Compounders' development labs keep asking us for a small twin-screw compounding extruder with its own powder feeder. The screws should turn the same way as each other, as on their production lines, so that a recipe tried on 6 kg carries over to the big machine. Reckon on 12 a year. We can sell it at about €160,000, so building one has to stay under €90,000. We have our own turning, milling, sheet-metal and welding shop, and the usual outside firms for forgings, castings, moulding, gears, extrusions, wire cutting, printing and heat treatment.

It should run 5 to 40 kg/h of powder at about 0.5 kg/l, take the 6 kg in one fill, and report the true feed rate. For scale-up they want at least 8 Nm a screw per cm³ of centre distance cubed, 500 rpm, a barrel at least 30 diameters long, and a place halfway to add something or vent. Melt goes up to 220 °C and 150 bar. Labs run about 1,000 hours a year and won't have the gearbox opened for five years. They change recipes all the time, so the order of conveying and mixing must be changeable, and the screws must come out for cleaning without disturbing the drive.

It gets rolled through 900 mm doorways and up in a lift that takes 900 kg. It stands under ducts at 2.3 m, along 3.6 m of wall with a free aisle at one end. The strand runs into a water bath that adjusts from 750 to 950 mm above the floor. Supply is 400 V three-phase at 63 A, and the water hoses end in G1/2 female. Nobody may reach a moving part (ISO 13857), and hot parts should be covered while it runs.

## Design

**How big the screws must be**

Heating and melting a polymer takes roughly 0.15 kWh/kg, so 40 kg/h needs about 6 kW at the screws, plus mixing. At the brief's 8 Nm/cm³ and 500 rpm, a 20 mm machine with its screws 16.7 apart has 37 Nm a shaft, or 3.9 kW for both. That is too little. A 40 mm machine with 33.3 centres wants 296 Nm a shaft and 31 kW, and with its heaters overruns a 63 A supply. I take a 30 mm bore at 25 mm centres.

I set 150 Nm a screw, which is 150 / 2.5³ = 9.6 Nm/cm³, and 600 rpm: 2 × 150 × 62.8 = 18.8 kW. A bought 20 kW servomotor gives 96 Nm at 2000 rpm. Through 24:80 teeth that is 320 Nm for the pair, 7% over what I need before losses. I size the melt side for 200 bar to leave room over 150.

**Two strong shafts 25 mm apart**

This is the hard part. A pinion with 18 teeth of module 1.5 is 30.9 across its tips, so two can't sit side by side. I stagger them along the shafts. The long output passes the front pinion as an 18 mm shaft, with 25 − 15.45 − 9 = 0.55 mm to spare.

One idler could drive the front pinion, but its tooth force would be 150 / 0.0135 = 11 kN, about 12 kN with the separating part, all on two needle bearings, 24 and 30 across. Two countershafts, above and below, turn both screws the same way, share the torque and mostly cancel: about 3.4 kN is left. They cost more gears, but all four are the same gear, turned over where the timing needs it.

The long output twists 2.4° more than the short one at full torque. I waist the countershafts to 20 mm, so that they add 2.5° on the short side. At a plain 30 mm the screws would run 1.3° out of step, which on a 45 mm lead is 0.16 mm of flight gap.

Thrust is half the figure-eight bore times the pressure: 679 mm² × 20 N/mm² = 13.6 kN a screw. The rear screw has space for a 78 mm roller thrust bearing. The front one gets an eight-stage tandem bearing 30 across, because 15 + 9 leaves 1 mm beside the long output.

A ball-detent limiter trips at 110 Nm between motor and gearbox.

The reduction case, its cover and the motor's bell are hollow, so they are sand-cast in grey iron; case and cover have 3 mm of stock on their joint faces and 1.5° of draft. The front case and thrust block are mostly solid between their bores. At 12 a year and under the cost limit I mill them from ductile-iron bar and save two patterns. Shafts and gears are case-hardening steel, with ground seats.

**A barrel and screws that follow the recipe**

A one-piece barrel means honing a twin bore 1080 long, and a worn zone scraps all of it. I bolt up nine segments of 120, which makes 36 diameters. Seven are identical, so one fixture makes 84 a year; the feed segment and the port segment in the middle differ. They are milled from 420 stainless, then hardened and honed. Each joint has two dowels and four M10 screws that bear on a narrow land. With 146 kN of preload against 27 kN of melt force on about 820 mm², over 140 MPa of sealing pressure remains at 200 bar.

Each closed segment has 2 kW of cartridges and a drilled 6 mm water way with its own valve. Hot, the barrel grows about 1080 × 11e-6 × 225 = 2.7 mm. It is fixed at the gearbox end and slides on a bronze saddle 734 mm away.

Screws milled in one piece would need a new pair for every recipe. I stack 33 elements of 440C on an H13 shaft with a 14 mm hexagon. The shaft sees 5.29 × 150,000 / 13.95³ = 292 MPa of shear. A hexagonal coupling joins it to the gearbox. Backing out one dog-point screw in each coupling frees the screws to the front.

The die is split lengthwise for cleaning and closed by ten M8 screws. A breaker plate centres and seals it against the die plate.

**Knowing the feed rate**

A feeder that only counts turns is wrong whenever the powder packs differently. I stand the whole feeder on a bought 60 kg load cell and join it to the drop tube by a soft sleeve, so that its loss of weight is the feed rate. Two 20 mm dosing screws have 301 mm² of free section: 301 × 28 × 260 rpm = 2.2 l/min, or 66 kg/h if full. At 40 kg/h they need to be 61% full. An agitator sweeps the flat floor, and the hopper widens downward. Hopper, trough, dosing screws and tubes are polished 316L, and ferrule clamps join trough, hopper and discharge.

**Something that rolls**

A 20 mm steel bed plate of 2400 × 720 would weigh 271 kg alone. I weld a frame of 40 × 40 × 3 stainless tube, with 2 mm skin and an 18 mm plate only under the gearbox. It stands on six castors. The deck is at 720, which puts the screw axis at 860.

Motor, limiter, bearings, seals, heaters, sensors, valves, oil unit, switchgear, castors and clamps are bought.

**Order of building**

The frame and skin are welded first. The gearbox is built aside: splitter shafts into the thrust block together and in mesh, then the main shafts, cover and front case. It slides in from behind. Lantern, couplings and packing follow, then the segments one by one, and the two meshed screws from the front. One setting ring is ground until the flights' gaps are equal. Next come die, heaters, switchgear, motor through the end hatch, water, feeder, rear wall and guard.

**Check against the brief**

- Output 5 to 40 kg/h: 66 kg/h of dosing volume at full fill; to be tested with real powders.
- 6 kg in one fill: met, about 16 l below the grid, or 8 kg.
- True feed rate: provided by the load cell; accuracy to be tested.
- Torque 9.6 Nm/cm³ against 8, 600 rpm against 500, 36 diameters against 30: met.
- Port in segment five: there, but missed for adding something and for venting. The guard has only 7 mm slots over the port, so a feeder there needs an opening cut in it, and a bolted chute 200 mm long, no more than 40 mm square inside, that keeps hands from the screws. The chute must stay on for venting too, because the guard is open behind and below, and fingers get through a 25 mm gap to the screws, about 50 mm on. Its hot foot needs covering.
- 220 °C: the barrel's zones go to 250. I estimate 213 to 243 °C along die and nozzle at a setting of 240, which is 7 short at the coolest spot. So for melt at 220 I set die and nozzle to 250, which gives 20 + 193 × 230 / 220 = 222 °C there; to be tested.
- 150 bar: joints sized for 200; to be pressure-tested.
- Five years, 5,000 h: the tandem bearing should last about 10,000 h at 150 bar and 600 rpm, if its estimated 60 kN rating holds, but only about 4,000 h at 200 bar. The long output's front ball bearing carries over 4 kN at full torque, which gives it about 6,000 h. To be tested.
- Changeable order, screws out without touching the drive: met. Drawing them takes about 0.7 m of aisle beyond the nozzle.
- Size 3200 × 765 × 2025: met for 3.6 m of wall, 900 mm doorways and ducts at 2.3 m. The lift is open: a usual 1,000 kg cab is 2.1 m deep, and the cabinet alone is 2.4 m long. The buyer must give the cab's size and all door heights; if the cab is too short, the frame must be made to divide. For its rear doors it has to be rolled off the wall.
- Mass: 290 cabinet + 165 gearbox + 90 motor + 75 barrel + 45 feeder + 50 electrics + 25 water = 740 kg without oil, estimated, of the lift's 900; met.
- Strand at 860, within the bath's 750 to 950: met.
- 63 A: 33 motor + 27 heat + 2 control = 62 A with every heater on at full torque; just enough, so the machine has no accessory socket, whose 10 A on top could overrun a phase. Any accessory plugs into the lab's wall and needs an emergency stop of its own, as this machine's doesn't cut it off. Just 1 A is spare, and the motor's 33 A is reckoned, so the mains current must be measured at full torque.
- G1/2 water: met, both pipes end in G1/2 male.
- Moving parts: missed at the discharge tube's top, where only a felt bag covers a 56 mm opening 40 mm above the dosing screws. A fixed grating with holes of 10 mm square at most must go in there. From the drop tube's clamp a 56 mm way leads down to the extruder's screws, 450 mm off, and up to the dosing screws, about 115 mm off, where ISO 13857 asks 850. A wing nut would let a hand open it, so it has a hexagon nut and opens only with a spanner. The hopper's grid is sound: its 40 mm openings lie about 300 mm above the agitator, and 200 is asked.
- Hot parts covered: missed. The guard covers the barrel's front and top but stops 38 mm short of its outlet end, feed segment, die and nozzle are bare, and the guard clears the hot flanges by only 6.5 mm in front and 10.5 on top. Covers must enclose everything hot, yet leave a way out for the strand and, below the die plate, for the rupture disc's melt, and stand far enough off to be safe to touch; that distance has to be found in a hot trial, and the die will take longer to reach.
- €90,000: not costed, which must be done before release. Identical segments and gears, two cases from bar, a welded frame and bought units all serve it.

Other trade-offs and open points: one limiter guards both screws, so a single jammed screw takes 367 Nm. That is 715 MPa in a shaft that yields at about 840 cold, so it must be inspected afterwards, and its margin at 250 °C is still to be worked out. The output pinions run at an estimated 1210 MPa of 1500 before any service factor; they must be recalculated with one for 5,000 h, and widened if they fail. The flights take long to mill. The filler neck is 1.9 m up, so filling needs a step. It must come with the machine, with a flat top and a handrail; its height has to be tried with 6 kg in hand, under a duct at 2.3 m.

Not yet in the model that follows:

- Needed before release: hot covers, the discharge tube's grating and the filling step.
- Needed before anyone feeds or vents at the port: the chute.

design.py (build123d, millimetres) builds the pieces and their assembly, and ends with product, the parts list, where each made piece names the folder of its shop programs. Its other words: bodies: what moves as one, the first standing still; joins: how the copies of a body hold; joints: a tree, each at 0 in the pose drawn; stops: copies that meet at the end of a range; couples: gears, screws, belts and cables; order: each copy with the way it comes from, and how far; show: about six seconds of the product at work; yearly: how many are made in a year; spec: the ratings, loads, sizes and flows of such a product; drives: what moves each axis; tools: tool points with their payload; harnesses: wires and cables with their ends, holds and runs, cut to length; fills: oil, gas, sand, potting or vacuum in a vessel, not drawn. Part 1 of 9:

FILE: design.py
"""Co-rotating twin-screw compounding extruder, 30 mm by 36 diameters, with a loss-in-weight powder feeder."""

import math

from build123d import *


# ---------------------------------------------------------------- cabinet
LENGTH, DEPTH, TOP, SKIRT = 2400, 720, 1180, 125
DECK, KNEE, DESK_RUN = 720, 940, 110  # low step; foot of the sloping desk and how far it leans back
BULKHEAD_X, WALL_Y = 955, 510  # right and rear walls of the step
RAMP_RUN, RAMP_RISE = 95, 55
SKIN, THIN = 2, 1.5  # sheet of the cabinet; of doors, guards and hoods
TUBE, TUBE_WALL, TUBE_R, FLAT_BAR = 40, 3, 4, (20, 6)  # frame
HALF = TUBE / 2
FRONT_Y, REAR_Y = SKIN + HALF, DEPTH - SKIN - HALF
BASE_Z, DECK_RAIL_Z, TOP_RAIL_Z, KNEE_RAIL_Z = SKIRT + HALF, DECK - SKIN - HALF, TOP - SKIN - HALF, 900
FLOOR_Z = SKIRT + TUBE
POST_X = (SKIN + HALF, BULKHEAD_X + SKIN + HALF, 1686, LENGTH - SKIN - HALF)
BROW_Y, BED_RAIL_Y, PLATE_RAIL_Y, PLATE_RAIL_Z = 135, (110, 415), 420, (FLOOR_Z + THIN + HALF, TOP_RAIL_Z - TUBE)
LONG_RAIL, CROSS_RAIL = LENGTH - 2 * SKIN, REAR_Y - FRONT_Y - TUBE
BAY_RAIL, SHORT_RAIL = POST_X[3] - POST_X[1] + TUBE, POST_X[2] - POST_X[1] + TUBE
DECK_RAIL, TOP_RAIL = POST_X[1] - POST_X[0] - TUBE, REAR_Y - BROW_Y - TUBE
REAR_POST, FRONT_POST, STEP_POST = TOP_RAIL_Z - HALF - FLOOR_Z, KNEE_RAIL_Z - HALF - FLOOR_Z, DECK - SKIN - FLOOR_Z
CASTOR_PAD, CASTOR_PAD_T, PAD_T = (100, 90), 12, 8
CASTOR_PLATE, CASTOR_PLATE_T, CASTOR_SCREWS = (100, 85, 10), 5, [(x, y) for x in (-40, 40) for y in (-30, 30)]  # EN 12532
CASTOR_PAD_R, SUPPORT_PAD, FEEDER_PAD_END, FEEDER_PAD_WINDOW = 4, 100, (1390, 495), (1100, 1270, 250, 440, 20)  # under the skin
FLOOR_DRAIN_D, FLOOR_DRAIN_Y = 10, CROSS_RAIL - 80
CASTOR_X, CASTOR_Y = (50, 1135, LENGTH - 50), (45, DEPTH - 45)
CASTOR_H, CASTOR_TRAIL, WHEEL_D, WHEEL_W = SKIRT - CASTOR_PAD_T, 26, 80, 36
DOOR_X, DOOR_Z, OPENING_W, OPENING_H = (380, 1331, 2032), 652, 620, 944
DOOR_LAP, DOOR_GAP, DOOR_EDGE, OPENING_R = 20, 14, 1.5, 3
DOOR_W, DOOR_H = OPENING_W + 2 * DOOR_LAP, OPENING_H + 2 * DOOR_LAP
DOOR_TUBE, DOOR_FRAME, FOAM = (20, 10, 1.5, 2), (OPENING_W + 12, OPENING_H + 12), (10, 6)  # width, height, wall, corner; between the tubes' middles; free strip
DOOR_RAIL, DOOR_STILE = DOOR_FRAME[0] + DOOR_TUBE[0], DOOR_FRAME[1] - DOOR_TUBE[0]
HINGE_X, HINGE_OUT, HINGE_Y, DOOR_SWINGS = -DOOR_W / 2 - 8, 14, (-340, 340), (167, 174, 202)  # the doors fold right back
LATCH_X, LATCH_FLATS, LATCH_SQUARE, CAM_T = OPENING_W / 2 - 28, 20, 8, 4
LATCHES_AT, GRILLE_AT = [(LATCH_X, y) for y in HINGE_Y], (0, 330)  # a latch faces each hinge; the warm air leaves through the doors
INTERLOCK_AT, INTERLOCK_L, INTERLOCK_GAP, ACTUATOR_T = (250, 448), 36, 4, 12  # on a door, as seen from behind
BRACKET_W, BRACKET_DROP, BRACKET_FACE, BRACKET_SCREWS = 64, 18, -12, [(-22, -28), (22, -28)]
RAIL_BOND_X, DOOR_BOND_AT, STUD_COLLAR, BOND_HANG = -250, (-190, 400), 8, 130  # the earth strap's studs, and its loop
REAR_SCREW_X, REAR_SCREW_PITCH, REAR_SCREW_Z = 60, 330, (BASE_Z - 4, TOP_RAIL_Z + 4)
REAR_SCREWS = [(x, z) for x in range(REAR_SCREW_X, LENGTH, REAR_SCREW_PITCH) for z in REAR_SCREW_Z]
POST_SCREW_Z = [DOOR_Z + y + side for y in HINGE_Y for side in (-60, 60)]  # the rear panel is screwed to the posts above and below each hinge
POST_SCREWS = [(x, z) for x in POST_X for z in POST_SCREW_Z]
HINGE_POST_X, HINGE_POST = DOOR_X[0] - HINGE_X, REAR_POST - 4  # behind the water door's hinges; it comes off with the panel

# ---------------------------------------------------------------- controls: x, and the way up the desk
SCREEN_AT, SCREEN, SCREEN_CUT = (1154, 134), (282, 196), (252, 170)
SCREEN_STUDS = [(x, y) for x in (-135, 135) for y in (-55, 55)]
STOP_AT, BUTTONS_AT, DEVICE_HOLE = (1347, 172), [(1347, 115 - 42 * k) for k in range(3)], 22.5  # IEC 60947-5-1
PORT_AT, PORT, PORT_CUT = (1471, 168), (116, 112), (92, 88)  # service interface
TOWER_AT, TOWER_D, TOWER_POLE, TOWER_BASE, TOWER_TIER = (2339, 659), 55, 70, 24, 48
SOCKET_X, SOCKET_PITCH, SOCKET_STAGGER = 50, 85, 35
UPPER_ROW, LOWER_ROW, SPARE_ROW, SENSOR_ROW = 1133, 1080, 1052, 1008
PLUG_THREAD, PLUG_OUT, PLUG_DROP, SENSOR_THREAD, SENSOR_PLUG = 17, 32, 46, 12, 38
PLUG_TURNS = dict.fromkeys((7, 8), 10)  # these zones' upper plugs point past the melt sensors' plugs
DIE_ROW, DIE_SOCKET_X, DIE_SENSOR_X, LIMIT_SOCKET_X = 856, (190, 360), (250, 420), 870  # for die and nozzle, behind the barrel
HATCH_AT, HATCH, HATCH_LAP = (262, 835), (320, 470), 26  # in the right end, in line with the motor
HATCH_SCREWS = [(HATCH_AT[0] + y * (HATCH[0] + HATCH_LAP) / 2, HATCH_AT[1] + z * (HATCH[1] + HATCH_LAP) / 2) for y in (-1, 0, 1) for z in (-1, 0, 1) if y or z]
SWITCH_AT, GLAND_AT, FANS_AT, FAN_CUT = (625, 1000), (625, 830), ((560, 300), (HATCH_AT[0], 756)), 224  # right end: a fan for the switchgear and one for the motor
FAN_DEPTH, GRILLE_DEPTH, FAN_D, FAN_HUB_D, FAN_HUB_L, FAN_SPINDLE, FAN_BLADES, FAN_SPIDER = 95, 25, 204, 80, 40, 8, 7, 8
SOCKET_PLAY, FITTING_HOLE, GLAND_HOLE, SWITCH_NOTCH = 0.3, 23, 40.5, (3.2, 13)

# ---------------------------------------------------------------- barrel
AXIS_Y, AXIS_Z = 250, 860
BORE, CENTRES, ZONES, SEGMENT = 30, 25, 9, 120
INLET_X = 810
OUTLET_X = INLET_X - ZONES * SEGMENT
ZONE_X = [INLET_X - SEGMENT * (k + 0.5) for k in range(ZONES)]
PORT_ZONE = 4
LOOP_ZONES = (0, 2, 3, 5)  # their supply hoses hang in a loop under the barrel
CLOSED_ZONES = [k for k in range(1, ZONES) if k != PORT_ZONE]
REAR, FRONT = CENTRES / 2, -CENTRES / 2
TWIN = [(REAR, 0), (FRONT, 0)]
FLANGE_W, FLANGE_H, FLANGE_T, FLANGE_R = 124, 90, 18, 6
WAIST_W, WAIST_H, WAIST_R = 86, 76, 1
BARREL_BOLTS = [(y, z) for y in (-52, 52) for z in (-27, 27)]
BARREL_DOWELS = [(-52, 0), (52, 0)]
LAND, LAND_H = (CENTRES + BORE + 10, BORE + 10), 0.3  # the four bolts' 146 kN bear on a land round the bore: 145 MPa are left at 200 bar
HEATER_X, HEATER_Z, HEATER_SPAN, HEATER_D, HEATER_L, HEATER_HEAD = 4, 27, 32, 10, 80, 12
RING_X, RING_FAR_X, RING_Y, RING_Z, RING_SIDE_Z, RING_D, RING_INLET = -28, 33, 35, 24, 14, 6, 20  # drilled cooling ring
RING_PLUG, BRAZE_GAP = (8, 7), 0.04
LIMIT_AT, LIMIT_D, LIMIT_L, LIMIT_TAP, LIMIT_LEAD = (26, -10), 16, 30, 8, (-2, 25)  # a limit thermostat, and where its cables leave it
PROBE_L, PROBE_TIP, FITTING_L, ELBOW_H, PORT_DEPTH = 34, 11.5, 24, 13, 7.5
FEED_PORT, SIDE_PORT, SIDE_PORT_R, PURGE_AT, PURGE_TAP, PLUG_T = 46, 40, 7, (25, 13), 15, 7
PLUG_FLANGE, PLUG_NOSE_Z, PLUG_PLAY, PURGE_D, PROBE_D = (48, 76, 5), 9, 0.2, 3, 4
BOLT_TAP, PORT_TAP, KEEPER_TAP, PIN_TAP, PROBE_TAP = 19, 11, 10, 10, 8  # depths of the blind threads
ADAPTER_SCREWS = [(x, y) for x in (-47, 47) for y in (-36, 36)]
PLUG_SCREWS = [(x, y) for x in (-14, 14) for y in (-28, 28)]
GUARD_X, GUARD_W, GUARD_TOP, GUARD_FRONT, GUARD_BACK = (-232, 684), 140, 57, 116, 19
SLOT_X, SLOT_PITCH, SLOT_W, SLOTS = -202, 17, 7, 52
SLOT_L, SHORT_SLOT_L, TOP_SLOT_L, TOP_SLOT_Y = 80, 52, 100, 8
SHORT_SLOTS_FROM, HANDLE_ROOM, PIN_ROOM = -70, 85, 11  # from the middle of a handle; of a pin
HANDLE_X, HANDLE_Z, HANDLE_SPAN, HANDLE_TAP = (64, 472), 31, 112, 12
PIN_X, PIN_Y, PIN_ZONES = -(SEGMENT - FLANGE_T) / 2, (-30, 30), (1, PORT_ZONE, 7)
PIN_D, PIN_HEX, PIN_THREAD, PIN_NOSE, PIN_HOLE, PIN_SLOT, PIN_SHIFT = 8, 13, 8, THIN + 0.1, 8.5, 13, 2
GUARD_SCREW_L, GUARD_SCREW_TAP, GUARD_SCREW_FLANGE = 6, 7.5, (11.8, 1)
GUARD_PINS = [(ZONE_X[k] + PIN_X, y) for k in PIN_ZONES for y in PIN_Y]
SUPPORT_X, FOOT_T, FOOT_STUD, COLUMN_Z, COLUMN_THREAD, COLUMN_FLATS, SADDLE_T = 76, 8, 55, 24, 40, 16, 8
COLUMN_H = AXIS_Z - FLANGE_H / 2 - SADDLE_T - DECK - COLUMN_Z
FOOT_SCREWS = [(-26, 0), (26, 0)]
FOOT_D, COLUMN_D, COLUMN_SPANNER, SADDLE_SEAT = 68, 40, 36, 16
SADDLE_X, SADDLE_LIP, SADDLE_PLAY = (-20, 28), (4, 9), 0.2  # its lips' width and height

# ---------------------------------------------------------------- screws
SCREW_D, SCREW_GAP, HEX, HEX_R, HEX_PLAY = 29.7, 0.4, 14, 0.5, 0.05
ROOT_D = 2 * (CENTRES - SCREW_GAP) - SCREW_D
ELEMENT_L = {"Feed element": 45, "Conveying element": 30, "Reverse element": 15, "Kneading block": 30, "Neutral block": 30, "Mixing element": 30}
# The flights are left-handed: the screws turn clockwise, seen from the gearbox.
LEADS, STAGGERS = {"Feed element": -45, "Conveying element": -30, "Reverse element": 30}, {"Kneading block": -45, "Neutral block": 90}
RECIPE = [("Feed element", 4), ("Conveying element", 4), ("Kneading block", 3), ("Neutral block", 1), ("Reverse element", 1), ("Feed element", 3),
          ("Conveying element", 4), ("Kneading block", 2), ("Mixing element", 1), ("Reverse element", 1), ("Feed element", 1), ("Conveying element", 8)]
STACK = [kind for kind, count in RECIPE for _ in range(count)]
STACK_X, STACK_L = INLET_X - 1, sum(ELEMENT_L[kind] for kind in STACK)
SCREW_PHASES = ((REAR, 0), (FRONT, 90))
SEAL_JOURNAL, JOURNAL_PLAY, JOURNAL_L, COUPLING_X, COUPLING_L, COUPLING_D, SET_SCREW_Z = 20, 0.08, 55, 900, 60, 24, (-8, 8)
HEX_CORNERS, COUPLING_STEP, SOCKET_R, TIP_THREAD, TIP_HEX = 15.8, 0.5, 1, 20, (14, -7, -2)
JOURNAL_LEAD, TIP_POINT = 8, (2, -12)  # length of the lead-in; diameter and place of the point
SETTING_RING, COLLAR_R, RUN_OUT_R, RUN_OUT_END = 6.5, 1, 6, 2.5  # the ring's width as made; the flats run out in a radius, this far from the collar
DOG, DOG_PLAY, DOG_SCREW_L, COUPLING_TURNS = (2.5, 1.25), 0.05, 5, (-60, 0)  # ISO 4028; the couplings are turned so that a key reaches both
DISCS, DISC_GAP, MIXING_RINGS, MIXING_RING_W, MIXING_TEETH, MIXING_SLOT = 5, 1, 3, 3.5, 10, (8, 4)
MIXING_FACES = [[(k + 0.25) * ELEMENT_L["Mixing element"] / MIXING_RINGS + side * MIXING_RING_W / 2 for side in (-1, 1)] for k in range(MIXING_RINGS)]

# ---------------------------------------------------------------- die
DIE_PLATE_T, MELT_D = 42, 12
FUNNEL = [(0, BORE + CENTRES, BORE), (-3, BORE + CENTRES, BORE), (-22, MELT_D + 2, MELT_D + 1)]  # x, width and height of its sections
PRESSURE_X, MELT_PROBE_X, SENSOR_L, MELT_PROBE_L = -31, -11, 172, 75  # from the barrel's end
MELT_PROBE_Z, SENSOR_BODY, BURST_Z = 9.5, 128, MELT_D / 2  # probe and rupture disc are swept by the melt
SENSOR_TIP_D, SENSOR_HOLE, SENSOR_SEAT, SENSOR_TAP = 7.8, 8, (5.825, 6.875), 14  # 1/2-20 UNF melt port, from the sensor's tip
BREAKER_D, BREAKER_SEAT, BREAKER_DEPTH, BREAKER_NIP, BREAKER_HOLE, BREAKER_CIRCLE, BREAKER_CONE = 24, 24.2, 3, 0.2, 3.5, 12.5, 2
BREAKER_T = 2 * BREAKER_DEPTH + BREAKER_NIP
DIE_X, DIE_L, DIE_D, DIE_FLANGE_T, DIE_R = OUTLET_X - DIE_PLATE_T - BREAKER_NIP, 270, 60, 10, 1
DIE_FIRST, DIE_PITCH = -35, 53
DIE_SCREWS = [(DIE_FIRST - DIE_PITCH * k, y) for k in range(5) for y in (-19, 19)]
DIE_NOTCHES, DIE_SCALLOP_D, DIE_SCALLOP_Z = [(x, math.copysign(DIE_D / 2, y)) for x, y in DIE_SCREWS], 18, -19
DIE_FLANGE_SCREWS = [(y, z) for z in (-14, 14) for y in (-39, 39)]
DIE_FLANGE, DIE_SEAT, DIE_NOTCH, COLLAR_D, COLLAR_NECK, COLLAR_Z = (98, 64, 8), 14, (44, 28), 32, 25, (6, 12, 17)
DIE_LAND, DIE_RELIEF = 22, 0.5  # the ten screws' 230 kN bear on two lands beside the melt way: 65 MPa are left at 200 bar, 46 at 350
DIE_DOWEL, DIE_DOWEL_HOLE, DIE_DOWELS = (6, 12), 7, [(-20, 19), (-234, -19)]
DIE_HEATER_D, DIE_HEATER_L, DIE_HEATER_Z, DIE_SPOT_Y, DIE_STAND_OFF = 8, 40, -12.5, 22, 9  # from behind, between the screws
DIE_HEATER_PLAY = 0.08  # the cartridges stand far apart, and are ground so much under size that both go in
DIE_HEATER_AT = [(DIE_FIRST - DIE_PITCH * (k + 1.5), DIE_HEATER_Z) for k in range(3)]  # cartridge, keeper screw, cartridge
DIE_LIMIT_AT, DIE_PROBE_AT = [(x, -z) for x, z in DIE_HEATER_AT[::2]]  # each lies over a cartridge, where the die is hottest
STRIP, STRIP_AT, STRIP_SEAT, STRIP_SCREWS, STRIP_TAP = (114, 16, 4), -78, 15.5, (-48, -16, 16, 48), 5  # the heater in the nozzle's back, 4.4 W/cm2
STRIP_PLATE, STRIP_LEAD_X, STRIP_POST, STRIP_PROBE_HOLE, NOZZLE_PROBE = (108, STRIP[1], 4), -32, (8, 14), 7, (3.5, 6, 22)  # the probe's stud, body and length
NOZZLE_SEAL, NOZZLE_PILOT, NOZZLE_THREAD_Z = (MELT_D, 18, 1.5), 18.1, (3, 16)
ADAPTER_L, ADAPTER_D, ADAPTER_HEX = 44, 42, (50, -42, -15)
NOZZLE_L, NOZZLE_D, NOZZLE_THREAD, NOZZLE_NOSE, NOZZLE_LAND, NOZZLE_CONE, STRAND_D = 140, 35, 27, 22, 24, 1.8, 6
DIE_FLANGE_TAP, DIE_KEEPER_TAP, DIE_SPOT_D, COLLAR_PLAY, SPANNER_HOLE, SPANNER_Z = 17, 11, 20, 0.5, 5, -12

# ---------------------------------------------------------------- lantern and gearbox: x from the barrel's end for the one, from the gearbox's face for the other
LANTERN_L, LANTERN_W, LANTERN_Z, LANTERN_ROOM, COVER_L = 150, 176, (-80, 83), (19, 121), 137
LANTERN_R, LANTERN_WINDOW, LANTERN_MOUTH, LANTERN_DOWEL, SHAFT_WAY, REGISTER_DEPTH = 4, (*LANTERN_ROOM, -52, 55, 12), 64, BARREL_DOWELS[1:], SEAL_JOURNAL + 1, 4.5
COVER_SCREWS, COVER_TAP, FIXTURE_SEAT = [(68, 65), (128, -34)], 10, 6
LANTERN_GAP = 3  # to the window in the bulkhead
LEAK_D, LEAK_HOLES = 10, [(45, 15 * k) for k in range(-2, 3)]
STUFFING_BOX, STUFFING_PLAY, PACKING_X, PACKING_T = (57, 32), 0.1, 6, 10
FOLLOWER_X, FOLLOWER_NOSE, FOLLOWER_FLANGE, FOLLOWER_T, FOLLOWER_SCREWS = PACKING_X + PACKING_T, 6, (64, 72, 12), 8, [(0, -27), (0, 27)]
GEARBOX_X, SPIGOT_D, SPIGOT_H, SPIGOT_PLAY, BELL_PLAY = INLET_X + LANTERN_L, 70, 4, 0.04, 0.12
FRONT_WALL, BLOCK_X, REAR_GEAR_X, CASE_X, CASE_WALL, COVER_X, BELL_X, MOTOR_X = 45, 105, 265, 325, 375, 433, 506, 658
BLOCK_W, BLOCK_H, BLOCK_R, CHAMBER = 146, 200, 14, (-38, 38, -81, 81, 20)
CASE_ROOM, CASE_RIM, CASE_WEB, CASE_PAD, BED_DROP, FOOT_H = (REAR - 88, REAR + 88, -145, 90, 30), 14, 30, 112, 180, 25
COVER_T, COVER_WELL, BOSS_D, THRUST_BOSS_D, EAR_D, RIB = 18, BELL_X - 18, 96, 104, 26, 14
FRONT_FOOT_Y, FRONT_LEG_Y, FRONT_LEG_R = 104, 45, 12
CASE_FOOT_Y, CASE_FOOT_Z, CASE_HAUNCH_Z, CASE_PAD_W = (50, 156), -150, -102, 40
COVER_RIBS, RIB_ROOT, RIB_TOE = ((45, 76), (90, 54), (135, 76)), 35, 115  # angle and length; radii about the long output shaft
OIL_WAY_D, TUNNEL_D, PINION_WAY_D, BALL_RELIEF_D, ROLLER_RELIEF_D, INPUT_WAY_D = 12, 32, 33, 63, 40, 42
BONDED_SEAL, MOTOR_FLANGE_T = (12.7, 18, 1.5), 18  # the block bolts' heads lie in the oil
BOLT_SPOT_D, FOOT_SPOT_D, SIGHT_SPOT_D, DRAIN_SPOT_D, TOP_SPOT_D = 20, 24, 34, 26, 32
CASE_TAP, BLOCK_BOLT_TAP, COVER_BOLT_TAP, BELL_TAP, DRAIN_TAP = 24, 27, 23, 22, 14
COVER_PLATE, INPUT_SEAL_X = (REAR - 120, REAR + 120, -186, 122, 50), COVER_WELL - 2
BLOCK_BOLT_X, COVER_BOLT_X = CASE_X + CASE_WEB - 2, COVER_X + COVER_T - 2  # spot faces
DRAFT, CAST_STOCK, CAST_R = 1.5, 3, 3
CORD, CORD_LAND, CORD_GROOVE = 3, 6, (4, 2.3)  # the case joints' O-rings: cord, its distance from the oil, width and depth of its groove
SPLIT_MODULE, PINION_TEETH, COUNTER_TEETH, SPLIT_FACE, COUNTER_HUB = 1.5, 18, 42, 50, 60
SPLIT_ANGLE, PINION_SHIFT = 25, 0.3  # the counter gears are shifted as far inward
# A pinion winds up across its face, so its ground flanks fall back toward the end where the torque passes: 1210 MPa at 150 Nm a screw, of the 1500 that they bear.
LONG_LEAD_RELIEF, SHORT_LEAD_RELIEF = (0, 0.04), (0.015, 0)  # at the front and at the rear; the teeth are drawn straight
MAIN_MODULE, INPUT_TEETH, WHEEL_TEETH, MAIN_FACE, WHEEL_X = 2, 24, 80, 44, CASE_WALL + 7
COUNTER_Z = math.sqrt((SPLIT_MODULE * (PINION_TEETH + COUNTER_TEETH) / 2) ** 2 - REAR**2)
INPUT_Z = -MAIN_MODULE * (INPUT_TEETH + WHEEL_TEETH) / 2
COUNTERS, MAIN_SHAFTS = [(0, COUNTER_Z), (0, -COUNTER_Z)], [(REAR, 0), (REAR, INPUT_Z)]
OUTPUT_D, COUNTER_SEAT, WHEEL_SEAT, INPUT_END_D, INPUT_END = 18, 25, 40, 32, (BELL_X + 6, BELL_X + 64)
# If one screw jams, the limiter lets 367 Nm through: 480 MPa of shear in the case of an output's nose, and 715 in a screw shaft, which yields at 840.
NOSE_X, NOSE_L, NOSE_HEX, NOSE_R, BACKLASH = COUPLING_X - GEARBOX_X, COUPLING_L / 2 + 4, 16, 4, 0.05
LONG_PINION, SHORT_PINION = (start + (COUNTER_HUB - SPLIT_FACE) / 2 for start in (REAR_GEAR_X, FRONT_WALL))
COUNTER_COLLAR, TORSION_D, TORSION_X = 30, 20, (BLOCK_X + 24, REAR_GEAR_X - 24)  # the waist lets both outputs twist alike: 3 degrees at 150 Nm
WHEEL_HOLE, WHEEL_CIRCLE = 24, 104
BALL, COVER_BALL, ROLLER = (35, 72, 17), (35, 80, 21), (20, 47, 18)  # 6207, 6307, NJ2204
NEEDLE, TAIL_NEEDLE, COUNTER_NEEDLE = (18, 24, 16), (22, 30, 23), (COUNTER_COLLAR, 37, 20)  # HK1816, RNA6903, HK3020
NEEDLE_X, OUTPUT_WAY_D = (3, 23), 19  # the outputs' bearings are staggered, so that each has a full seat
COUNTER_NEEDLE_X = (BLOCK_X + 2, REAR_GEAR_X - 2 - COUNTER_NEEDLE[2])  # each counter gear has a bearing on either side
LOCATING_X, LOCATING_D, END_FLOAT = FRONT_WALL - 5, 28, 0.05  # the flights would touch at 0.24
GRIP, NEEDLE_GRIP = 0.02, 0.04  # hubs sit on m5, drawn needle cups in R7
RING_GRIP, RING_PLAY = 0.01, 0.01  # inner rings sit on k5, roller rings in M6, ball and thrust rings slide in H7: 7 to 25 um of a C3 clearance are left
COUNTER_FLOAT, INPUT_FLOAT = 0.4, 0.4  # between the ribs of a countershaft's two bearings; behind the input's free bearing
QUENCH_R, RELIEF, KEY_R, HUB_R = 0.6, (2.5, 0.3, 15), 0.5, 1.5  # inside corners of hardened pieces; DIN 509 E: width, depth, ramp
PINION_NECK, NECK_R, INPUT_NECK, COUNTER_HUB_D, WHEEL_HUB_D = 22, 1.2, 41.5, 35, 56
THRUST, THRUST_WASHER = (40, 78, 22), 7.5  # 89308, C 122 kN: 41 000 hours at 200 bar and 600 rpm
TANDEM = (8, 30, 118)  # eight stages of rollers, as large across as the long output shaft leaves room for
TANDEM_PLAY, TANDEM_SLOT = 0.04, (1, REAR, -5, 5, 1)  # it is f7, and floats in a seat that opens into the long output's way between lands 2.8 thick
TANDEM_PIN, TANDEM_PIN_Z = (4, 20), 11
THRUST_COLLAR, THRUST_COLLAR_HUB, THRUST_PILOT = (30, 76, 14), (48, 2), 14
OUTPUT_SEAL, INPUT_SEAL = (18, 24, 3), (35, 52, 7)
TANDEM_X, THRUST_X, PILOT_L = 131, COVER_X + COVER_BALL[2] + THRUST_COLLAR[2], 12
TIE_BOLTS = [(y, z) for y in (-57, 57) for z in (-82, 82)]
BLOCK_BOLTS = [(y, z) for y in (-56, 56) for z in (-42, 42)]
BLOCK_DOWELS, COVER_DOWELS = [(-57, 0), (62, 0)], [(REAR - 106, -120), (REAR + 106, -5)]
COVER_JACKS = [(REAR + 106, -120), (REAR - 42, 107)]  # two M8 screws push the cover off its dowels
CASE_BOLTS = [(REAR + side * y, z) for side in (-1, 1) for y, z in ((91, -148), (105, -72), (105, 32), (91, 93))] + [(REAR, 107)]
FOOT_BOLTS = [(FRONT_WALL / 2, y) for y in (-88, 88)] + [(x, REAR + y) for x in (CASE_X + 23, CASE_X + 90) for y in (-136, 136)]
# The pump feeds both thrust bearings from behind. What passes the tandem bearing floods the gear chambers, and runs over the upper way into the reduction case.
OIL_WAYS, BLEED_D, JET_D = [(-24, -66), (-24, 66)], 4, 3
TANDEM_FEED, THRUST_FEED = (TANDEM_X + TANDEM[2] + 5, -45), (REAR, 12)
SIGHT_AT, BREATHER_AT, DRAIN_AT, SUCTION_AT = (CASE_X + 75, -5), (CASE_X + 75, REAR + 42), (CASE_X + 71, -134), (CASE_X + 43, -128)
BLOCK_EYE, CASE_EYE = (170, 0), (CASE_X + 18, REAR - 42)
BELL_SPIGOT, BELL_FLANGE_D, BELL_FLANGE_T, BELL_CIRCLE, BELL_D = 130, 198, 16, 176, 152
SWITCH_RING_D, SWITCH_RING_X, SWITCH_STROKE = 116, (BELL_X + 56, BELL_X + 68), 2  # the limiter throws its ring toward the motor when it trips
TRIP_X, TRIP_GAP, TRIP_SEAT, TRIP_L = SWITCH_RING_X[0] + SWITCH_STROKE / 2, 1, 73, 39  # the ring's edge crosses the sensor's middle
TRIP_TIP, TRIP_THREAD = SWITCH_RING_D / 2 + TRIP_GAP - TRIP_SEAT, 22
RESET_X, RESET_SLOT, CLAMP_KEY_X, MOTOR_RECESS = BELL_X + 55, (46, 11), BELL_X + 114, 4.5
BELL_KNEE, BELL_CORE_X, BELL_BACK_T, MOTOR_CORNER_R, CLAMP_KEY_D, TRIP_SPOT_D = BELL_X + 82, (BELL_X + 88, BELL_X + 133), 26, 30, 11, 22
CLAMP_SPOT_D, CLAMP_SEAT = 16, 99  # a flat in the bell's cone, on which the key hole's drill starts
MOTOR_SPIGOT, MOTOR_CIRCLE, MOTOR_SQUARE, MOTOR_SHAFT, MOTOR_L = 230, 265, 260, (38, 80), 500  # IEC 132 B5
MOTOR_SEAT = MOTOR_SPIGOT + 0.07  # F7
MOTOR_GLAND, MOTOR_SOCKET, MOTOR_FAN_GLAND, MOTOR_EYE = (-30, 160, 110), (30, 160, 120), (0, 200, 160), 295
BED_Z, BED_T = AXIS_Z - BED_DROP, 18
BED, BED_WINDOW = (0, COVER_X - 1, REAR - 165, REAR + 165, 6), (80, CASE_X - 30, REAR - 80, REAR + 80, 25)
KEYS = {10: (3, 3, 1.8), 14: (5, 5, 3), 25: (8, 7, 4), 32: (10, 8, 5), 38: (10, 8, 5), 40: (12, 8, 5)}  # DIN 6885: width, height, depth in the shaft
COUNTER_KEY, WHEEL_KEY, INPUT_KEY = 50, 40, 45

# ---------------------------------------------------------------- feeder: x from the drop tube toward the drive
FEEDER_SKEW = 12
DROP_D, DROP_WALL, ADAPTER_T, ADAPTER_H, DROP_TOP, FERRULE_L = 60.3, 2, 8, 64, 1326, 21.5
ADAPTER_Z = AXIS_Z + WAIST_H / 2
ADAPTER_PLATE, ADAPTER_CONE_D, ADAPTER_SQUARE, ADAPTER_NECK, ADAPTER_PORT_Z = (112, FLANGE_W - 4, 5), 82, 62, 4, 32
FERRULE_T, GASKET_T, GASKET_FREE = 4, 1, 1.3
OUTLET_FERRULE, TUBE_FERRULE, HEAD_FERRULE, TROUGH_FERRULE, LID_FERRULE = 64, 77.5, 91, 259, 262  # the first three DIN 32676
BEADS, BEAD_D, BEAD_PLAY = {OUTLET_FERRULE: 56.5, TUBE_FERRULE: 70.5, HEAD_FERRULE: 83.5}, 3, 0.1  # their grooves centre the gaskets
OUTLET_DOWEL, OUTLET_DOWEL_HOLE, OUTLET_DOWELS = (4, 10), 6, [(0, -16), (0, 16)]  # they keep the figure-eight bores in line
BOLTED_CLAMPS = ("Tube", "Outlet", "Head", "Trough")  # these bare the screws or the agitator, so they open only with a spanner
DISCHARGE_Z, CUFF, CUFF_GRIP, VENT_L = (1386, 1500), 18, 0.4, 164
DOSING_Z, DOSING_D, DOSING_CENTRES, DOSING_LEAD, DOSING_TURNS, DOSING_TIP, DOSING_TAIL = 1450, 20, 16.5, 28, 11, 22, 10
DOSING_TWIN = [(DOSING_CENTRES / 2, 0), (-DOSING_CENTRES / 2, 0)]
CHANNEL_D, SPOUT_D = DOSING_D + 1, 50
HOPPER_X, HOPPER_Y, HOPPER_D, HOPPER_TOP_D, RING_H, BUTT_GAP = 210, 36, 250, 230, 14, 0.2
TROUGH_Z, TROUGH_FLOOR, HOPPER_Z, LID_Z, NECK_Z = 1446, 1462, 1504, 1866, 1900
KEEL_L, KEEL, TROUGH_D, LID_T, HOPPER_H = 252, 56, HOPPER_D - 2, 5, LID_Z - HOPPER_Z - GASKET_T - 2 * RING_H
CHANNEL, KEEL_R, KEEL_RUN_OUT, KEEL_TAP = [(y - HOPPER_Y, 0) for y, _ in DOSING_TWIN], 12, (5, 20), 11
INTAKE = (-95, 95, -HOPPER_Y - 18, 18 - HOPPER_Y, 6)  # in the trough's floor
OUTLET_JOINT, HEAD_JOINT, NECK_D, CAP_H = 60, 364, 70, 74
FERRULES = {  # flange, neck, bore, length
    "Tube ferrule": (TUBE_FERRULE, DROP_D, DROP_D - 2 * DROP_WALL, FERRULE_L), "Hopper foot ring": (TROUGH_FERRULE, HOPPER_D, HOPPER_D - 8, RING_H),
    "Hopper top ring": (LID_FERRULE, HOPPER_TOP_D, HOPPER_TOP_D - 2 * THIN, RING_H), "Filler neck": (HEAD_FERRULE, NECK_D, NECK_D - 4, NECK_Z - LID_Z - GASKET_T - LID_T)}
SPOUTS = {  # flange, length, and the hub that stiffens the flange on which trough and hopper hang
    "Outlet spout": (OUTLET_FERRULE, HOPPER_X - KEEL_L / 2 - OUTLET_JOINT - GASKET_T / 2, 0), "Drive spout": (HEAD_FERRULE, HEAD_JOINT - HOPPER_X - KEEL_L / 2 - GASKET_T / 2, 10)}
GRID_D, GRID_T, GRID_DROP, GRID_RIM, GRID_MESH, GRID_BAR, GRID_ROWS, GRID_R = 228, 3, 34, 8, 40, 4, 5, 2
STUB_R, STUB_TURN, STUB_TILT, STUB_D, STUB_L, LID_VENT_L = 92, 101, 25, 38, 45, 138
HOOD_X, HOOD_W, HOOD_Z, HOOD_STEP, HOOD_SEAM, HOOD_TOP = (181, 390, 642), 236, 1195, 1321, 1490, (1551, 1517)
UPRIGHT_X, PLATE_T = HOOD_X[1] + THIN, 12
DRIVE_X = UPRIGHT_X + PLATE_T
HEAD_D, HEAD_DROP, HEAD_T = 170, 12, 12
HEAD_SCREWS = [(-70, 14), (70, 14), (-50, -64), (72, -30)]
STIR_DROP, STIR_TUBE_D, ANGLE_BOX_D, ANGLE_BOX_H, ANGLE_BOX_NOSE = 62, 32, 72, 68, 42
ANGLE_BOX_SCREWS = [(-24, 14), (24, 14), (0, 28)]
BEVEL_D, CROWN_D, BEVEL_Z = 18, 36, KEEL / 2 - STIR_DROP
STIR_SHAFT_X = (HOPPER_X + ANGLE_BOX_NOSE + 7, DRIVE_X - 4)
STIR_SHAFT_D, STIR_HUB_D, STIR_SQUARE, ARMS, ARM_W, ARM_T = 24, 40, 10, 3, 18, 5  # agitator
ARM_KNEES, ARM_TIP = ((66, -ARM_W / 2, 30), (70, ARM_W / 2, 40)), ((106, -30, 2), (113, -21, 2))  # an arm is swept back
NUT_D, NUT_H, NUT_SKIRT, NUT_POINT_D, NUT_SPANNER, NUT_COLLAR, NUT_TAP = 30, 34, 12, 4, 24, 3, 15  # the agitator's nut
DOSING_NECK, DOSING_COLLAR_D, DRIVER_HUB_D, DOSING_FLAT, DOSING_WASHER, DOSING_FLOAT = (11, 2), 15.5, 25, 2.5, (10.2, 16, 1), 0.1
HEAD_SPIGOT_D, HEAD_RECESS = 64, 3  # the spigot centres the trough, and bottoms in its recess to square it
HEAD_NOSE_X = HEAD_JOINT - GASKET_T / 2 - HEAD_RECESS
DOSING_WASHER_X = HEAD_NOSE_X - DOSING_WASHER[2]
SPINDLE_X, SHANK_D, SHANK_L, SHANK_FLAT = DOSING_TIP + DOSING_TURNS * DOSING_LEAD + DOSING_NECK[1], 9, 22, 3.5  # a dosing screw plugs into its spindle
DOSING_MODULE, DOSING_TEETH, DRIVER_TEETH, DOSING_FACE, DOSING_HUB = 0.8, 17, 35, 10, 20
DRIVER_RISE = math.sqrt((DOSING_MODULE * (DOSING_TEETH + DRIVER_TEETH) / 2) ** 2 - (DOSING_CENTRES / 2) ** 2)
DOSING_GEAR_X, DRIVER_X, DOSING_PIN, DOSING_PIN_PLAY, MOUNT_L, MOUNT_WALL = DRIVE_X + DOSING_FLOAT, DRIVE_X + 0.5, 7, 0.02, 37, 8
GEAR_SCREW_Z, HUB_SCREW_Z, STIR_SCREW_Z, STIR_SOCKETS, SUNK_R = 4, 5, 26, ((10, 25), (14, 33)), 1
MOUNT_SCREWS = [(y, z) for y in (-37, 37) for z in (-10, 46)]
MOUNT_DOWEL, MOUNT_DOWEL_HOLE, MOUNT_DOWELS = (6, 12), 7, [(-36, 28), (36, 28)]  # reamed with the registers: the gears' centres hold to 0.06, and their backlash lasts to 0.11
MOUNT, GEAR_ROOM, NIPPLE_AT = (-44, 44, -20, 54, 6), (-27, 27, -12, 48, 8), (8, 15)
GEARMOTOR_SPIGOT, GEARMOTOR_CIRCLE, GEARMOTOR_SHAFT = 40, 52, (14, 35)  # planetary 60
BUSH, DOSING_SEAL, STIR_SEAL = (10, 14, 10), (10, 14, 3), (14, 24, 7)
CELL_X, CELL_L, CELL_H = 300, 150, 44
CELL_LIVE, CELL_FIXED = [(CELL_X + 12, 0), (CELL_X + 31, 0)], [(CELL_X + CELL_L - 31, 0), (CELL_X + CELL_L - 12, 0)]
CELL_Z = TOP + PLATE_T
UPRIGHT_Z = CELL_Z + CELL_H + PLATE_T
UPRIGHT_W, UPRIGHT_TOP, UPRIGHT_R, UPRIGHT_TAP, WEIGH_PLATE = 170, 70, 15, 18, (CELL_X - 5, DRIVE_X + 6, -75, 75, 6)
FEEDER_BASE = (HOOD_X[0] - 2, HOOD_X[2], -HOOD_W / 2 - 2, HOOD_W / 2 + 2, 4)
UPRIGHT_SCREWS = [(UPRIGHT_X + PLATE_T / 2, y) for y in (-60, -30, 30, 60)]
GUSSET, GUSSET_Y, GUSSET_FOOT, GUSSET_BACK = (80, 66, 26), (-45, 45), (-66, -28), (20, 55)  # length, height, toes; its screws from the corner
GUSSET_SCREWS = [(UPRIGHT_X + x, y) for y in GUSSET_Y for x in GUSSET_FOOT]
GUSSET_BACK_SCREWS = [(y, UPRIGHT_Z - DOSING_Z + z) for y in GUSSET_Y for z in GUSSET_BACK]
HOOD_BAR_L, HOOD_BAR_Z, HOOD_BAR_HOLES, HOOD_BACK_GAP = 280, 8, (30, 250), 0.5  # the hood's back comes off
HOOD_BAR_Y = [side * (HOOD_W / 2 - THIN - FLAT_BAR[0] / 2) for side in (-1, 1)]
HOOD_SCREWS = [(y, HOOD_BAR_Z + z) for y in HOOD_BAR_Y for z in HOOD_BAR_HOLES]
BASE_SCREWS = [(x, y) for x in (280, 600) for y in (-95, 95)]
STOP_BLOCK_AT, STOP_BLOCK, STOP_BLOCK_H, STOP_BLOCK_SEAT = (402, -HOOD_W / 2 - 11), (34, 18, 3), 27, 18.5
OVERLOAD_STOPS, OVERLOAD_GAP = [(x, y) for x in (305, 380) for y in (-62, 62)], 0.5  # under the weigh plate's corners

# ---------------------------------------------------------------- water and switchgear
MANIFOLD_X, MANIFOLD_H, MANIFOLD_D, GALLERY_Y, GALLERY_D, COOLER_PORT_X = (20, 860), 40, 50, 27, 14, 822
GALLERY_THREAD, PIPE_D, PIPE_THREADS = 14, 24, (12, 14)
SUPPLY_Z, RETURN_Z, PIPE_X, PIPE_L, MANIFOLD_SCREWS, MANIFOLD_TAP = 755, 805, 785, 195, (92, 432, 687), 12
PIPE_FACE = PIPE_L - sum(PIPE_THREADS)
ZONE_TAP, PIPE_TAP, ZONE_WAY_D, PIPE_WAY_D, COOLER_ORIFICE = 12, 15, 5, 13, 3
VALVE_SEAT, VALVE_FLOOR, VALVE_RING, VALVE_RING_Z = 8, 19, (6, 1), -33.5  # a valve's nose seals in the seat between the gallery and its zone
VALVE_LEAD, VALVE_LEAD_ANGLE = 1.5, 20  # the seat's lead-in for the O-ring, ISO 3601-2
VALVE_MOUTH = VALVE_SEAT + 2 * VALVE_LEAD * math.tan(math.radians(VALVE_LEAD_ANGLE))
SPLASH_X, SPLASH_LAP, PARTITION_Z, KERB_H = POST_X[1] - HALF - THIN, 12, 836, 18  # all water stays to the left of the one and under the other
PARTITION_SEAL, KERB_Y, LEAD_HOLE, LEAD_BORE = (OPENING_W - 20, 15, 6), DEPTH + DOOR_GAP - 4, 12, 5.2
OIL_UNIT_AT, OIL_BLOCK, OIL_UNIT_SCREWS = (540, 480), (160, 110, 30), [(x, y) for x in (-68, 68) for y in (-43, 43)]
OIL_OUTLETS, COOLER_PORTS, SUCTION_BORE, SUCTION_HOLE = [(-40, 0), (40, 0)], [(-20, -80), (-20, -45)], 7, 30
PUMP_AT, PUMP_D, PUMP_L, PUMP_LEAD_X = (40, 25), 56, 170, 806
PANEL_W, PANEL_H, PANEL_T = 600, 936, 3
PANEL_SCREWS = [(x, y) for x in (-270, 270) for y in (-458, 458)]
DIN_X, DIN_L, DIN_H, DIN_ROWS, DIN_SCREWS = -125, 330, 7.5, (375, 195, 15, -210), (-158, 158)
DUCT_ROWS, DUCT_SCREWS, DUCT_W, DUCT_H, DUCT_PITCH, DUCT_CATCH = (285, 105, -75), (-120, 120), 60, 80, 30, (3, 6, 0.6)
RISER_X, RISER_L, RISER_SCREWS = 72, 840, (-380, 0, 380)
AMPLIFIER_AT, AMPLIFIER, FILTER_AT, FILTER = (202, 170), (190, 420, 230), (202, -240), (90, 270, 150)
MODULES = {  # width, height, depth, terminals side by side, row, x; the current flows from the top row down
    "Terminal strip": (310, 60, 65, 26, 0, 0),
    "Control breaker": (17.5, 85, 70, 1, 1, -120), "Backup contactor": (55, 100, 130, 3, 1, -30), "Heat breaker": (72, 85, 70, 4, 1, 57), "Motor breaker": (54, 85, 70, 3, 1, 120),
    "Power supply": (60, 110, 125, 8, 2, -120), "Safety relay": (67.5, 100, 115, 12, 2, -56), "Feeder contactor": (45, 100, 90, 6, 2, 3),
    "Heat contactor": (55, 100, 130, 3, 2, 60), "Motor contactor": (55, 100, 130, 3, 2, 120),
    "Door monitor": (70, 90, 100, 9, 3, -100), "Controller": (130, 90, 100, 20, 3, 5), "Input module": (40, 90, 100, 8, 3, 90), "Output module": (50, 90, 100, 8, 3, 135)}
ZONE_UNIT, ZONE_RAIL_Z, ZONE_LANES, COUPLER_X = (SOCKET_PITCH - 0.5, 90, 105, 10), 932, (548, 564, 580), SOCKET_X + ZONES * SOCKET_PITCH  # behind the socket wall
PARTITION_LEADS = [*[(SOCKET_X + SOCKET_PITCH * k, ZONE_LANES[2]) for k in range(ZONES)], (PUMP_LEAD_X, ZONE_LANES[2]), (MANIFOLD_X[1] + 80, WALL_Y + SKIN + GALLERY_Y)]  # 24 V only
LOOM_Y, LOOM_Z = (570, 630), TOP_RAIL_Z - HALF  # two bars under the top rails: heat, signals
TIE_BAR_X, TIE_BAR_L = (GEARBOX_X + MOTOR_X - 100, GEARBOX_X + MOTOR_X - 45), 90  # under the bed rail: motor cable, encoder cable
POWER_LANE, HEAT_LANE, LINK_LANE, SIGNAL_LANE, OVER_PANEL = 14, 31, 46, 63, 448  # depths in the ducts; height of the ways above the top row
TIES_X, HEAT_CABLE_D, BUS_CABLE_D, TOWER_CABLE_D, SIGNAL_BUNDLE_D = range(1020, 1741, 120), 18.4, 4.1, 5, 13
FEEDER_WAY, FEEDER_WAY_D, GROMMET_HOLE, EARTH_AT, MAINS_D, SWITCH_TERMINALS = (560, -40), 40, 28, (530, 1100), 22, 135

# ---------------------------------------------------------------- how the leads hang between the socket wall and the barrel, by zone
UPPER_DRAPE = {
    1: [(632, 462, 1015), (612, 425, 950), (630, 370, 900)], 2: [(549, 462, 1020), (545, 425, 960)], 3: [(487, 462, 1015), (465, 425, 940)],
    5: [(296, 466, 1048), (250, 448, 1006), (170, 425, 985), (130, 395, 935), (162, 355, 893)], 6: [(209, 465, 1049), (167, 448, 1004), (85, 400, 935)],
    7: [(150, 474, 1035), (132, 458, 965), (60, 428, 910), (-30, 378, 890)], 8: [(66, 474, 1035), (54, 460, 955), (-15, 432, 882), (-140, 378, 873)]}
LOWER_DRAPE = {
    0: [(770, 430, 900)], 1: [(676, 455, 970), (650, 410, 880)], 2: [(586, 455, 965), (545, 410, 885)], 3: [(519, 458, 975), (505, 420, 890), (440, 375, 835)],
    4: [(421, 455, 960), (375, 410, 885), (315, 365, 838)], 5: [(335, 455, 965), (290, 420, 915), (200, 370, 845)], 6: [(249, 455, 970), (200, 410, 890), (90, 360, 836)],
    7: [(167, 456, 975), (120, 412, 885), (-20, 358, 833)], 8: [(79, 456, 975), (50, 405, 890), (-40, 385, 832), (-150, 358, 830)]}
PROBE_DRAPE = {
    0: [(745, 410, 960), (752, 380, 885)], 1: [(665, 420, 990), (685, 395, 920), (645, 365, 866)], 2: [(575, 425, 985), (590, 395, 920), (530, 365, 866)],
    3: [(440, 420, 975), (410, 385, 895)], 4: [(370, 425, 1035), (320, 395, 1050), (280, 385, 980), (274, 375, 890)], 5: [(295, 420, 985), (250, 390, 900), (175, 362, 862)],
    6: [(185, 430, 1022), (93, 410, 1044), (0, 395, 1032), (-65, 378, 965), (-45, 372, 900), (15, 360, 864)],
    7: [(105, 420, 985), (50, 385, 905), (-55, 366, 862)], 8: [(45, 420, 985), (5, 380, 895), (-70, 382, 848), (-175, 366, 858)]}
HOSE_LOOP = {0: 562, 2: 385, 3: 196, 5: -28}  # how far to the left each loop reaches
DIE_DRAPE = [(50, 476, 852), (-100, 466, 835), (-300, 425, 825), (-395, 370, 840)]
DIE_PROBE_DRAPE = [(215, 444, 856), (100, 452, 850), (-100, 446, 835), (-330, 400, 828), (-505, 362, 868)]
NOZZLE_DRAPE = [(250, 474, 838), (100, 462, 832), (-100, 456, 818), (-400, 412, 818), (-620, 350, 846)]
NOZZLE_PROBE_DRAPE = [(385, 444, 856), (240, 430, 846), (-100, 432, 824), (-420, 388, 824), (-660, 342, 842)]
DIE_LINK_X = 40  # where the loop to the die's thermostat leaves its heater
PRESSURE_DRAPE = [(128, 420, 1020), (75, 425, 900), (-40, 412, 822), (-225, 358, 818), (-290, 326, 900), (-294, 320, 1025), (-296, 311, 1062), (-299, 285, 1075), (-301, 259, 1063)]
MELT_DRAPE = [(48, 428, 1020), (35, 440, 910), (-50, 424, 835), (-220, 366, 828), (-282, 338, 900), (-288, 330, 1025), (-288, 316, 1060), (-286, 288, 1070), (-282, 261, 1052), (-281, 251, 1010)]
COOLER_DRAPE = [(888, 568, 705)], [(905, 578, 755), (914, 556, 675)]
OIL_DRAPE = {"Oil feed 1": [(1110, 500, 560), (1190, 485, 840), (1215, 380, 968)], "Oil feed 2": [(1250, 580, 520), (1430, 545, 760), (1479, 400, 868)],
             "Oil suction": [(1170, 540, 520), (1305, 510, 680)]}

# ---------------------------------------------------------------- standard parts
PITCH = {3: 0.5, 4: 0.7, 5: 0.8, 6: 1, 8: 1.25, 10: 1.5, 12: 1.75, 20: 2.5}

M3, M4, M5, M6, M8, M10, M12, M20 = PITCH.items()
M8_FINE, M12_FINE, M17_FINE, M18_FINE, M22_FINE, M27_FINE, M40_FINE = (8, 1), (12, 1), (PLUG_THREAD, 1), (18, 1), (22, 1.5), (NOZZLE_THREAD, 1.5), (40, 1.5)
G18, G14, G38, G12, UNF = (9.73, 0.907), (13.16, 1.337), (16.66, 1.337), (20.96, 1.814), (12.7, 1.27)  # ISO 228, with thread sealant, on the hot barrel with a sealing edge DIN 3852 B; 1/2-20 UNF
DOWEL, DOWEL_HOLE = (8, 16), 10  # ISO 2338 m6
DOWEL_PLAY = 0.5  # each way, of the second dowel of a pair in its slot
CLEAR = {3: 3.4, 4: 4.5, 5: 5.5, 6: 6.6, 8: 9, 10: 11, 12: 13.5}
WASHER, MOTOR_WASHER = (6.4, 12, 1.6), (13, 24, 2.5)  # ISO 7089
RIVET_NUT = {5: (7, 10, 12, 7), 6: (9, 12, 14, 8)}  # hole, countersunk head, length as set, length of thread
CAP_HEAD = {3: (5.5, 2.5), 4: (7, 3), 5: (8.5, 4), 6: (10, 5), 8: (13, 6), 10: (16, 8), 12: (18, 10)}  # ISO 4762: head, key
BUTTON_HEAD = {4: (7.6, 2.2, 2.5), 5: (9.5, 2.75, 3), 6: (10.5, 3.3, 4)}  # ISO 7380: head, height, key
EDGE_BREAK = 0.4  # on milled edges that a hand meets
CUT, ORIGIN = Mode.SUBTRACT, ((0, 0),)


# ================================================================ sketches
def outline(*corners):
    """A polygon; a third number rounds that corner."""
    with BuildSketch() as sketch:
        with BuildLine():
            Polyline(*[corner[:2] for corner in corners], close=True)
        make_face()
        for u, v, radius in (corner for corner in corners if len(corner) == 3):
            fillet(sketch.vertices().sort_by_distance((u, v, 0))[0], radius)
    return sketch.sketch


def rounded(u0, u1, v0, v1, radius):
    with BuildSketch() as sketch:
        with Locations(((u0 + u1) / 2, (v0 + v1) / 2)):
            RectangleRounded(u1 - u0, v1 - v0, radius)
    return sketch.sketch


def tablet(width, height, radius, at=(0, 0)):
    return rounded(at[0] - width / 2, at[0] + width / 2, at[1] - height / 2, at[1] + height / 2, radius)


def hexagon(flats, corner=0):
    with BuildSketch() as sketch:
        RegularPolygon(flats / 2, 6, major_radius=False)
        if corner:
            fillet(sketch.vertices(), corner)
    return sketch.sketch


def slots(length, width, at=ORIGIN, turn=0):
    with BuildSketch() as sketch:
        with Locations(*at):
            SlotOverall(length, width, rotation=turn)
    return sketch.sketch


def discs(diameter, at=ORIGIN):
    with BuildSketch() as sketch:
        with Locations(*at):
            Circle(diameter / 2)
    return sketch.sketch


def blended(radius, *shapes):
    """Shapes run together, with fillets where their outlines cross."""
    with BuildSketch() as sketch:
        add(shapes)
        own = [Vector(corner) for shape in shapes for corner in shape.vertices()]
        fillet([corner for corner in sketch.vertices() if all((Vector(corner) - each).length > 0.001 for each in own)], radius)
    return sketch.sketch


def grown(room, by):
    u0, u1, v0, v1, radius = room
    return rounded(u0 - by, u1 + by, v0 - by, v1 + by, radius + by)


def polar(radius, angle):
    return radius * math.cos(math.radians(angle)), radius * math.sin(math.radians(angle))


def swung(corners, angle):
    cosine, sine = polar(1, angle)
    return [(u * cosine - v * sine, u * sine + v * cosine, *radius) for u, v, *radius in corners]


def bolt_circle(diameter, centre=(0, 0)):
    """Four places at 45 degrees."""
    return [(centre[0] + u, centre[1] + v) for u, v in (polar(diameter / 2, 45 + 90 * k) for k in range(4))]


def folded(points, thickness):
    """The section of a bent sheet that lies to the right of a line; inside radius one thickness."""
    line = [Vector(*point) for point in points]
    ways = [(b - a).normalized() for a, b in zip(line, line[1:])]
    near, far = [], []
    for point, before, after in zip(line, ways[:1] + ways, ways + ways[-1:]):
        across = Vector(before.Y + after.Y, -before.X - after.X) * (thickness / (1 + before.dot(after)))
        bend = before.cross(after).Z
        radii = [(), ()] if abs(bend) < 1e-9 else [(thickness,), (2 * thickness,)][:: 1 if bend > 0 else -1]
        near.append((point.X, point.Y, *radii[0]))
        far.append((point.X + across.X, point.Y + across.Y, *radii[1]))
    return outline(*near, *reversed(far))


def gear_outline(module, teeth, pressure=20, shift=0):
    """Involute teeth, the first on +X, each thinned for backlash."""
    pitch = module * teeth / 2
    base, root, tip = pitch * math.cos(math.radians(pressure)), pitch + (shift - 1.25) * module, pitch + (shift + 1) * module

    def involute(radius):
        angle = math.acos(min(base / radius, 1))
        return math.degrees(math.tan(angle) - angle)

    def half(radius):
        return math.degrees((math.pi / 2 + 2 * shift * math.tan(math.radians(pressure)) - BACKLASH) / teeth) + involute(pitch) - involute(radius)

    start = max(base, root)
    radii = [start + (tip - start) * share for share in (0, 0.1, 0.3, 0.6, 1)]
    with BuildSketch() as sketch:
        with BuildLine(mode=Mode.PRIVATE) as tooth:
            for side in (-1, 1):
                Spline(*[polar(radius, side * half(radius)) for radius in radii])
                if root < base:
                    Line(polar(root, side * half(base)), polar(base, side * half(base)))
            CenterArc((0, 0), tip, -half(tip), 2 * half(tip))
            CenterArc((0, 0), root, half(start), 360 / teeth - 2 * half(start))
        make_face([edge.rotate(Axis.Z, 360 * k / teeth) for k in range(teeth) for edge in tooth.edges()])
    return sketch.sketch


def lobes(diameter, centres, turn=0):
    """The two-lobe self-wiping section: tips, roots, and flanks whose radius is the centre distance."""
    tip, root = diameter / 2, centres - diameter / 2
    land = 45 - math.degrees(math.acos(centres / diameter))
    with BuildSketch() as sketch:
        with BuildLine():
            for angle in (turn, turn + 180):
                CenterArc((0, 0), tip, angle - land, 2 * land)
                RadiusArc(polar(tip, angle + land), polar(root, angle + 90 - land), -centres)
                CenterArc((0, 0), root, angle + 90 - land, 2 * land)
                RadiusArc(polar(root, angle + 90 + land), polar(tip, angle + 180 - land), -centres)
        make_face()
    return sketch.sketch
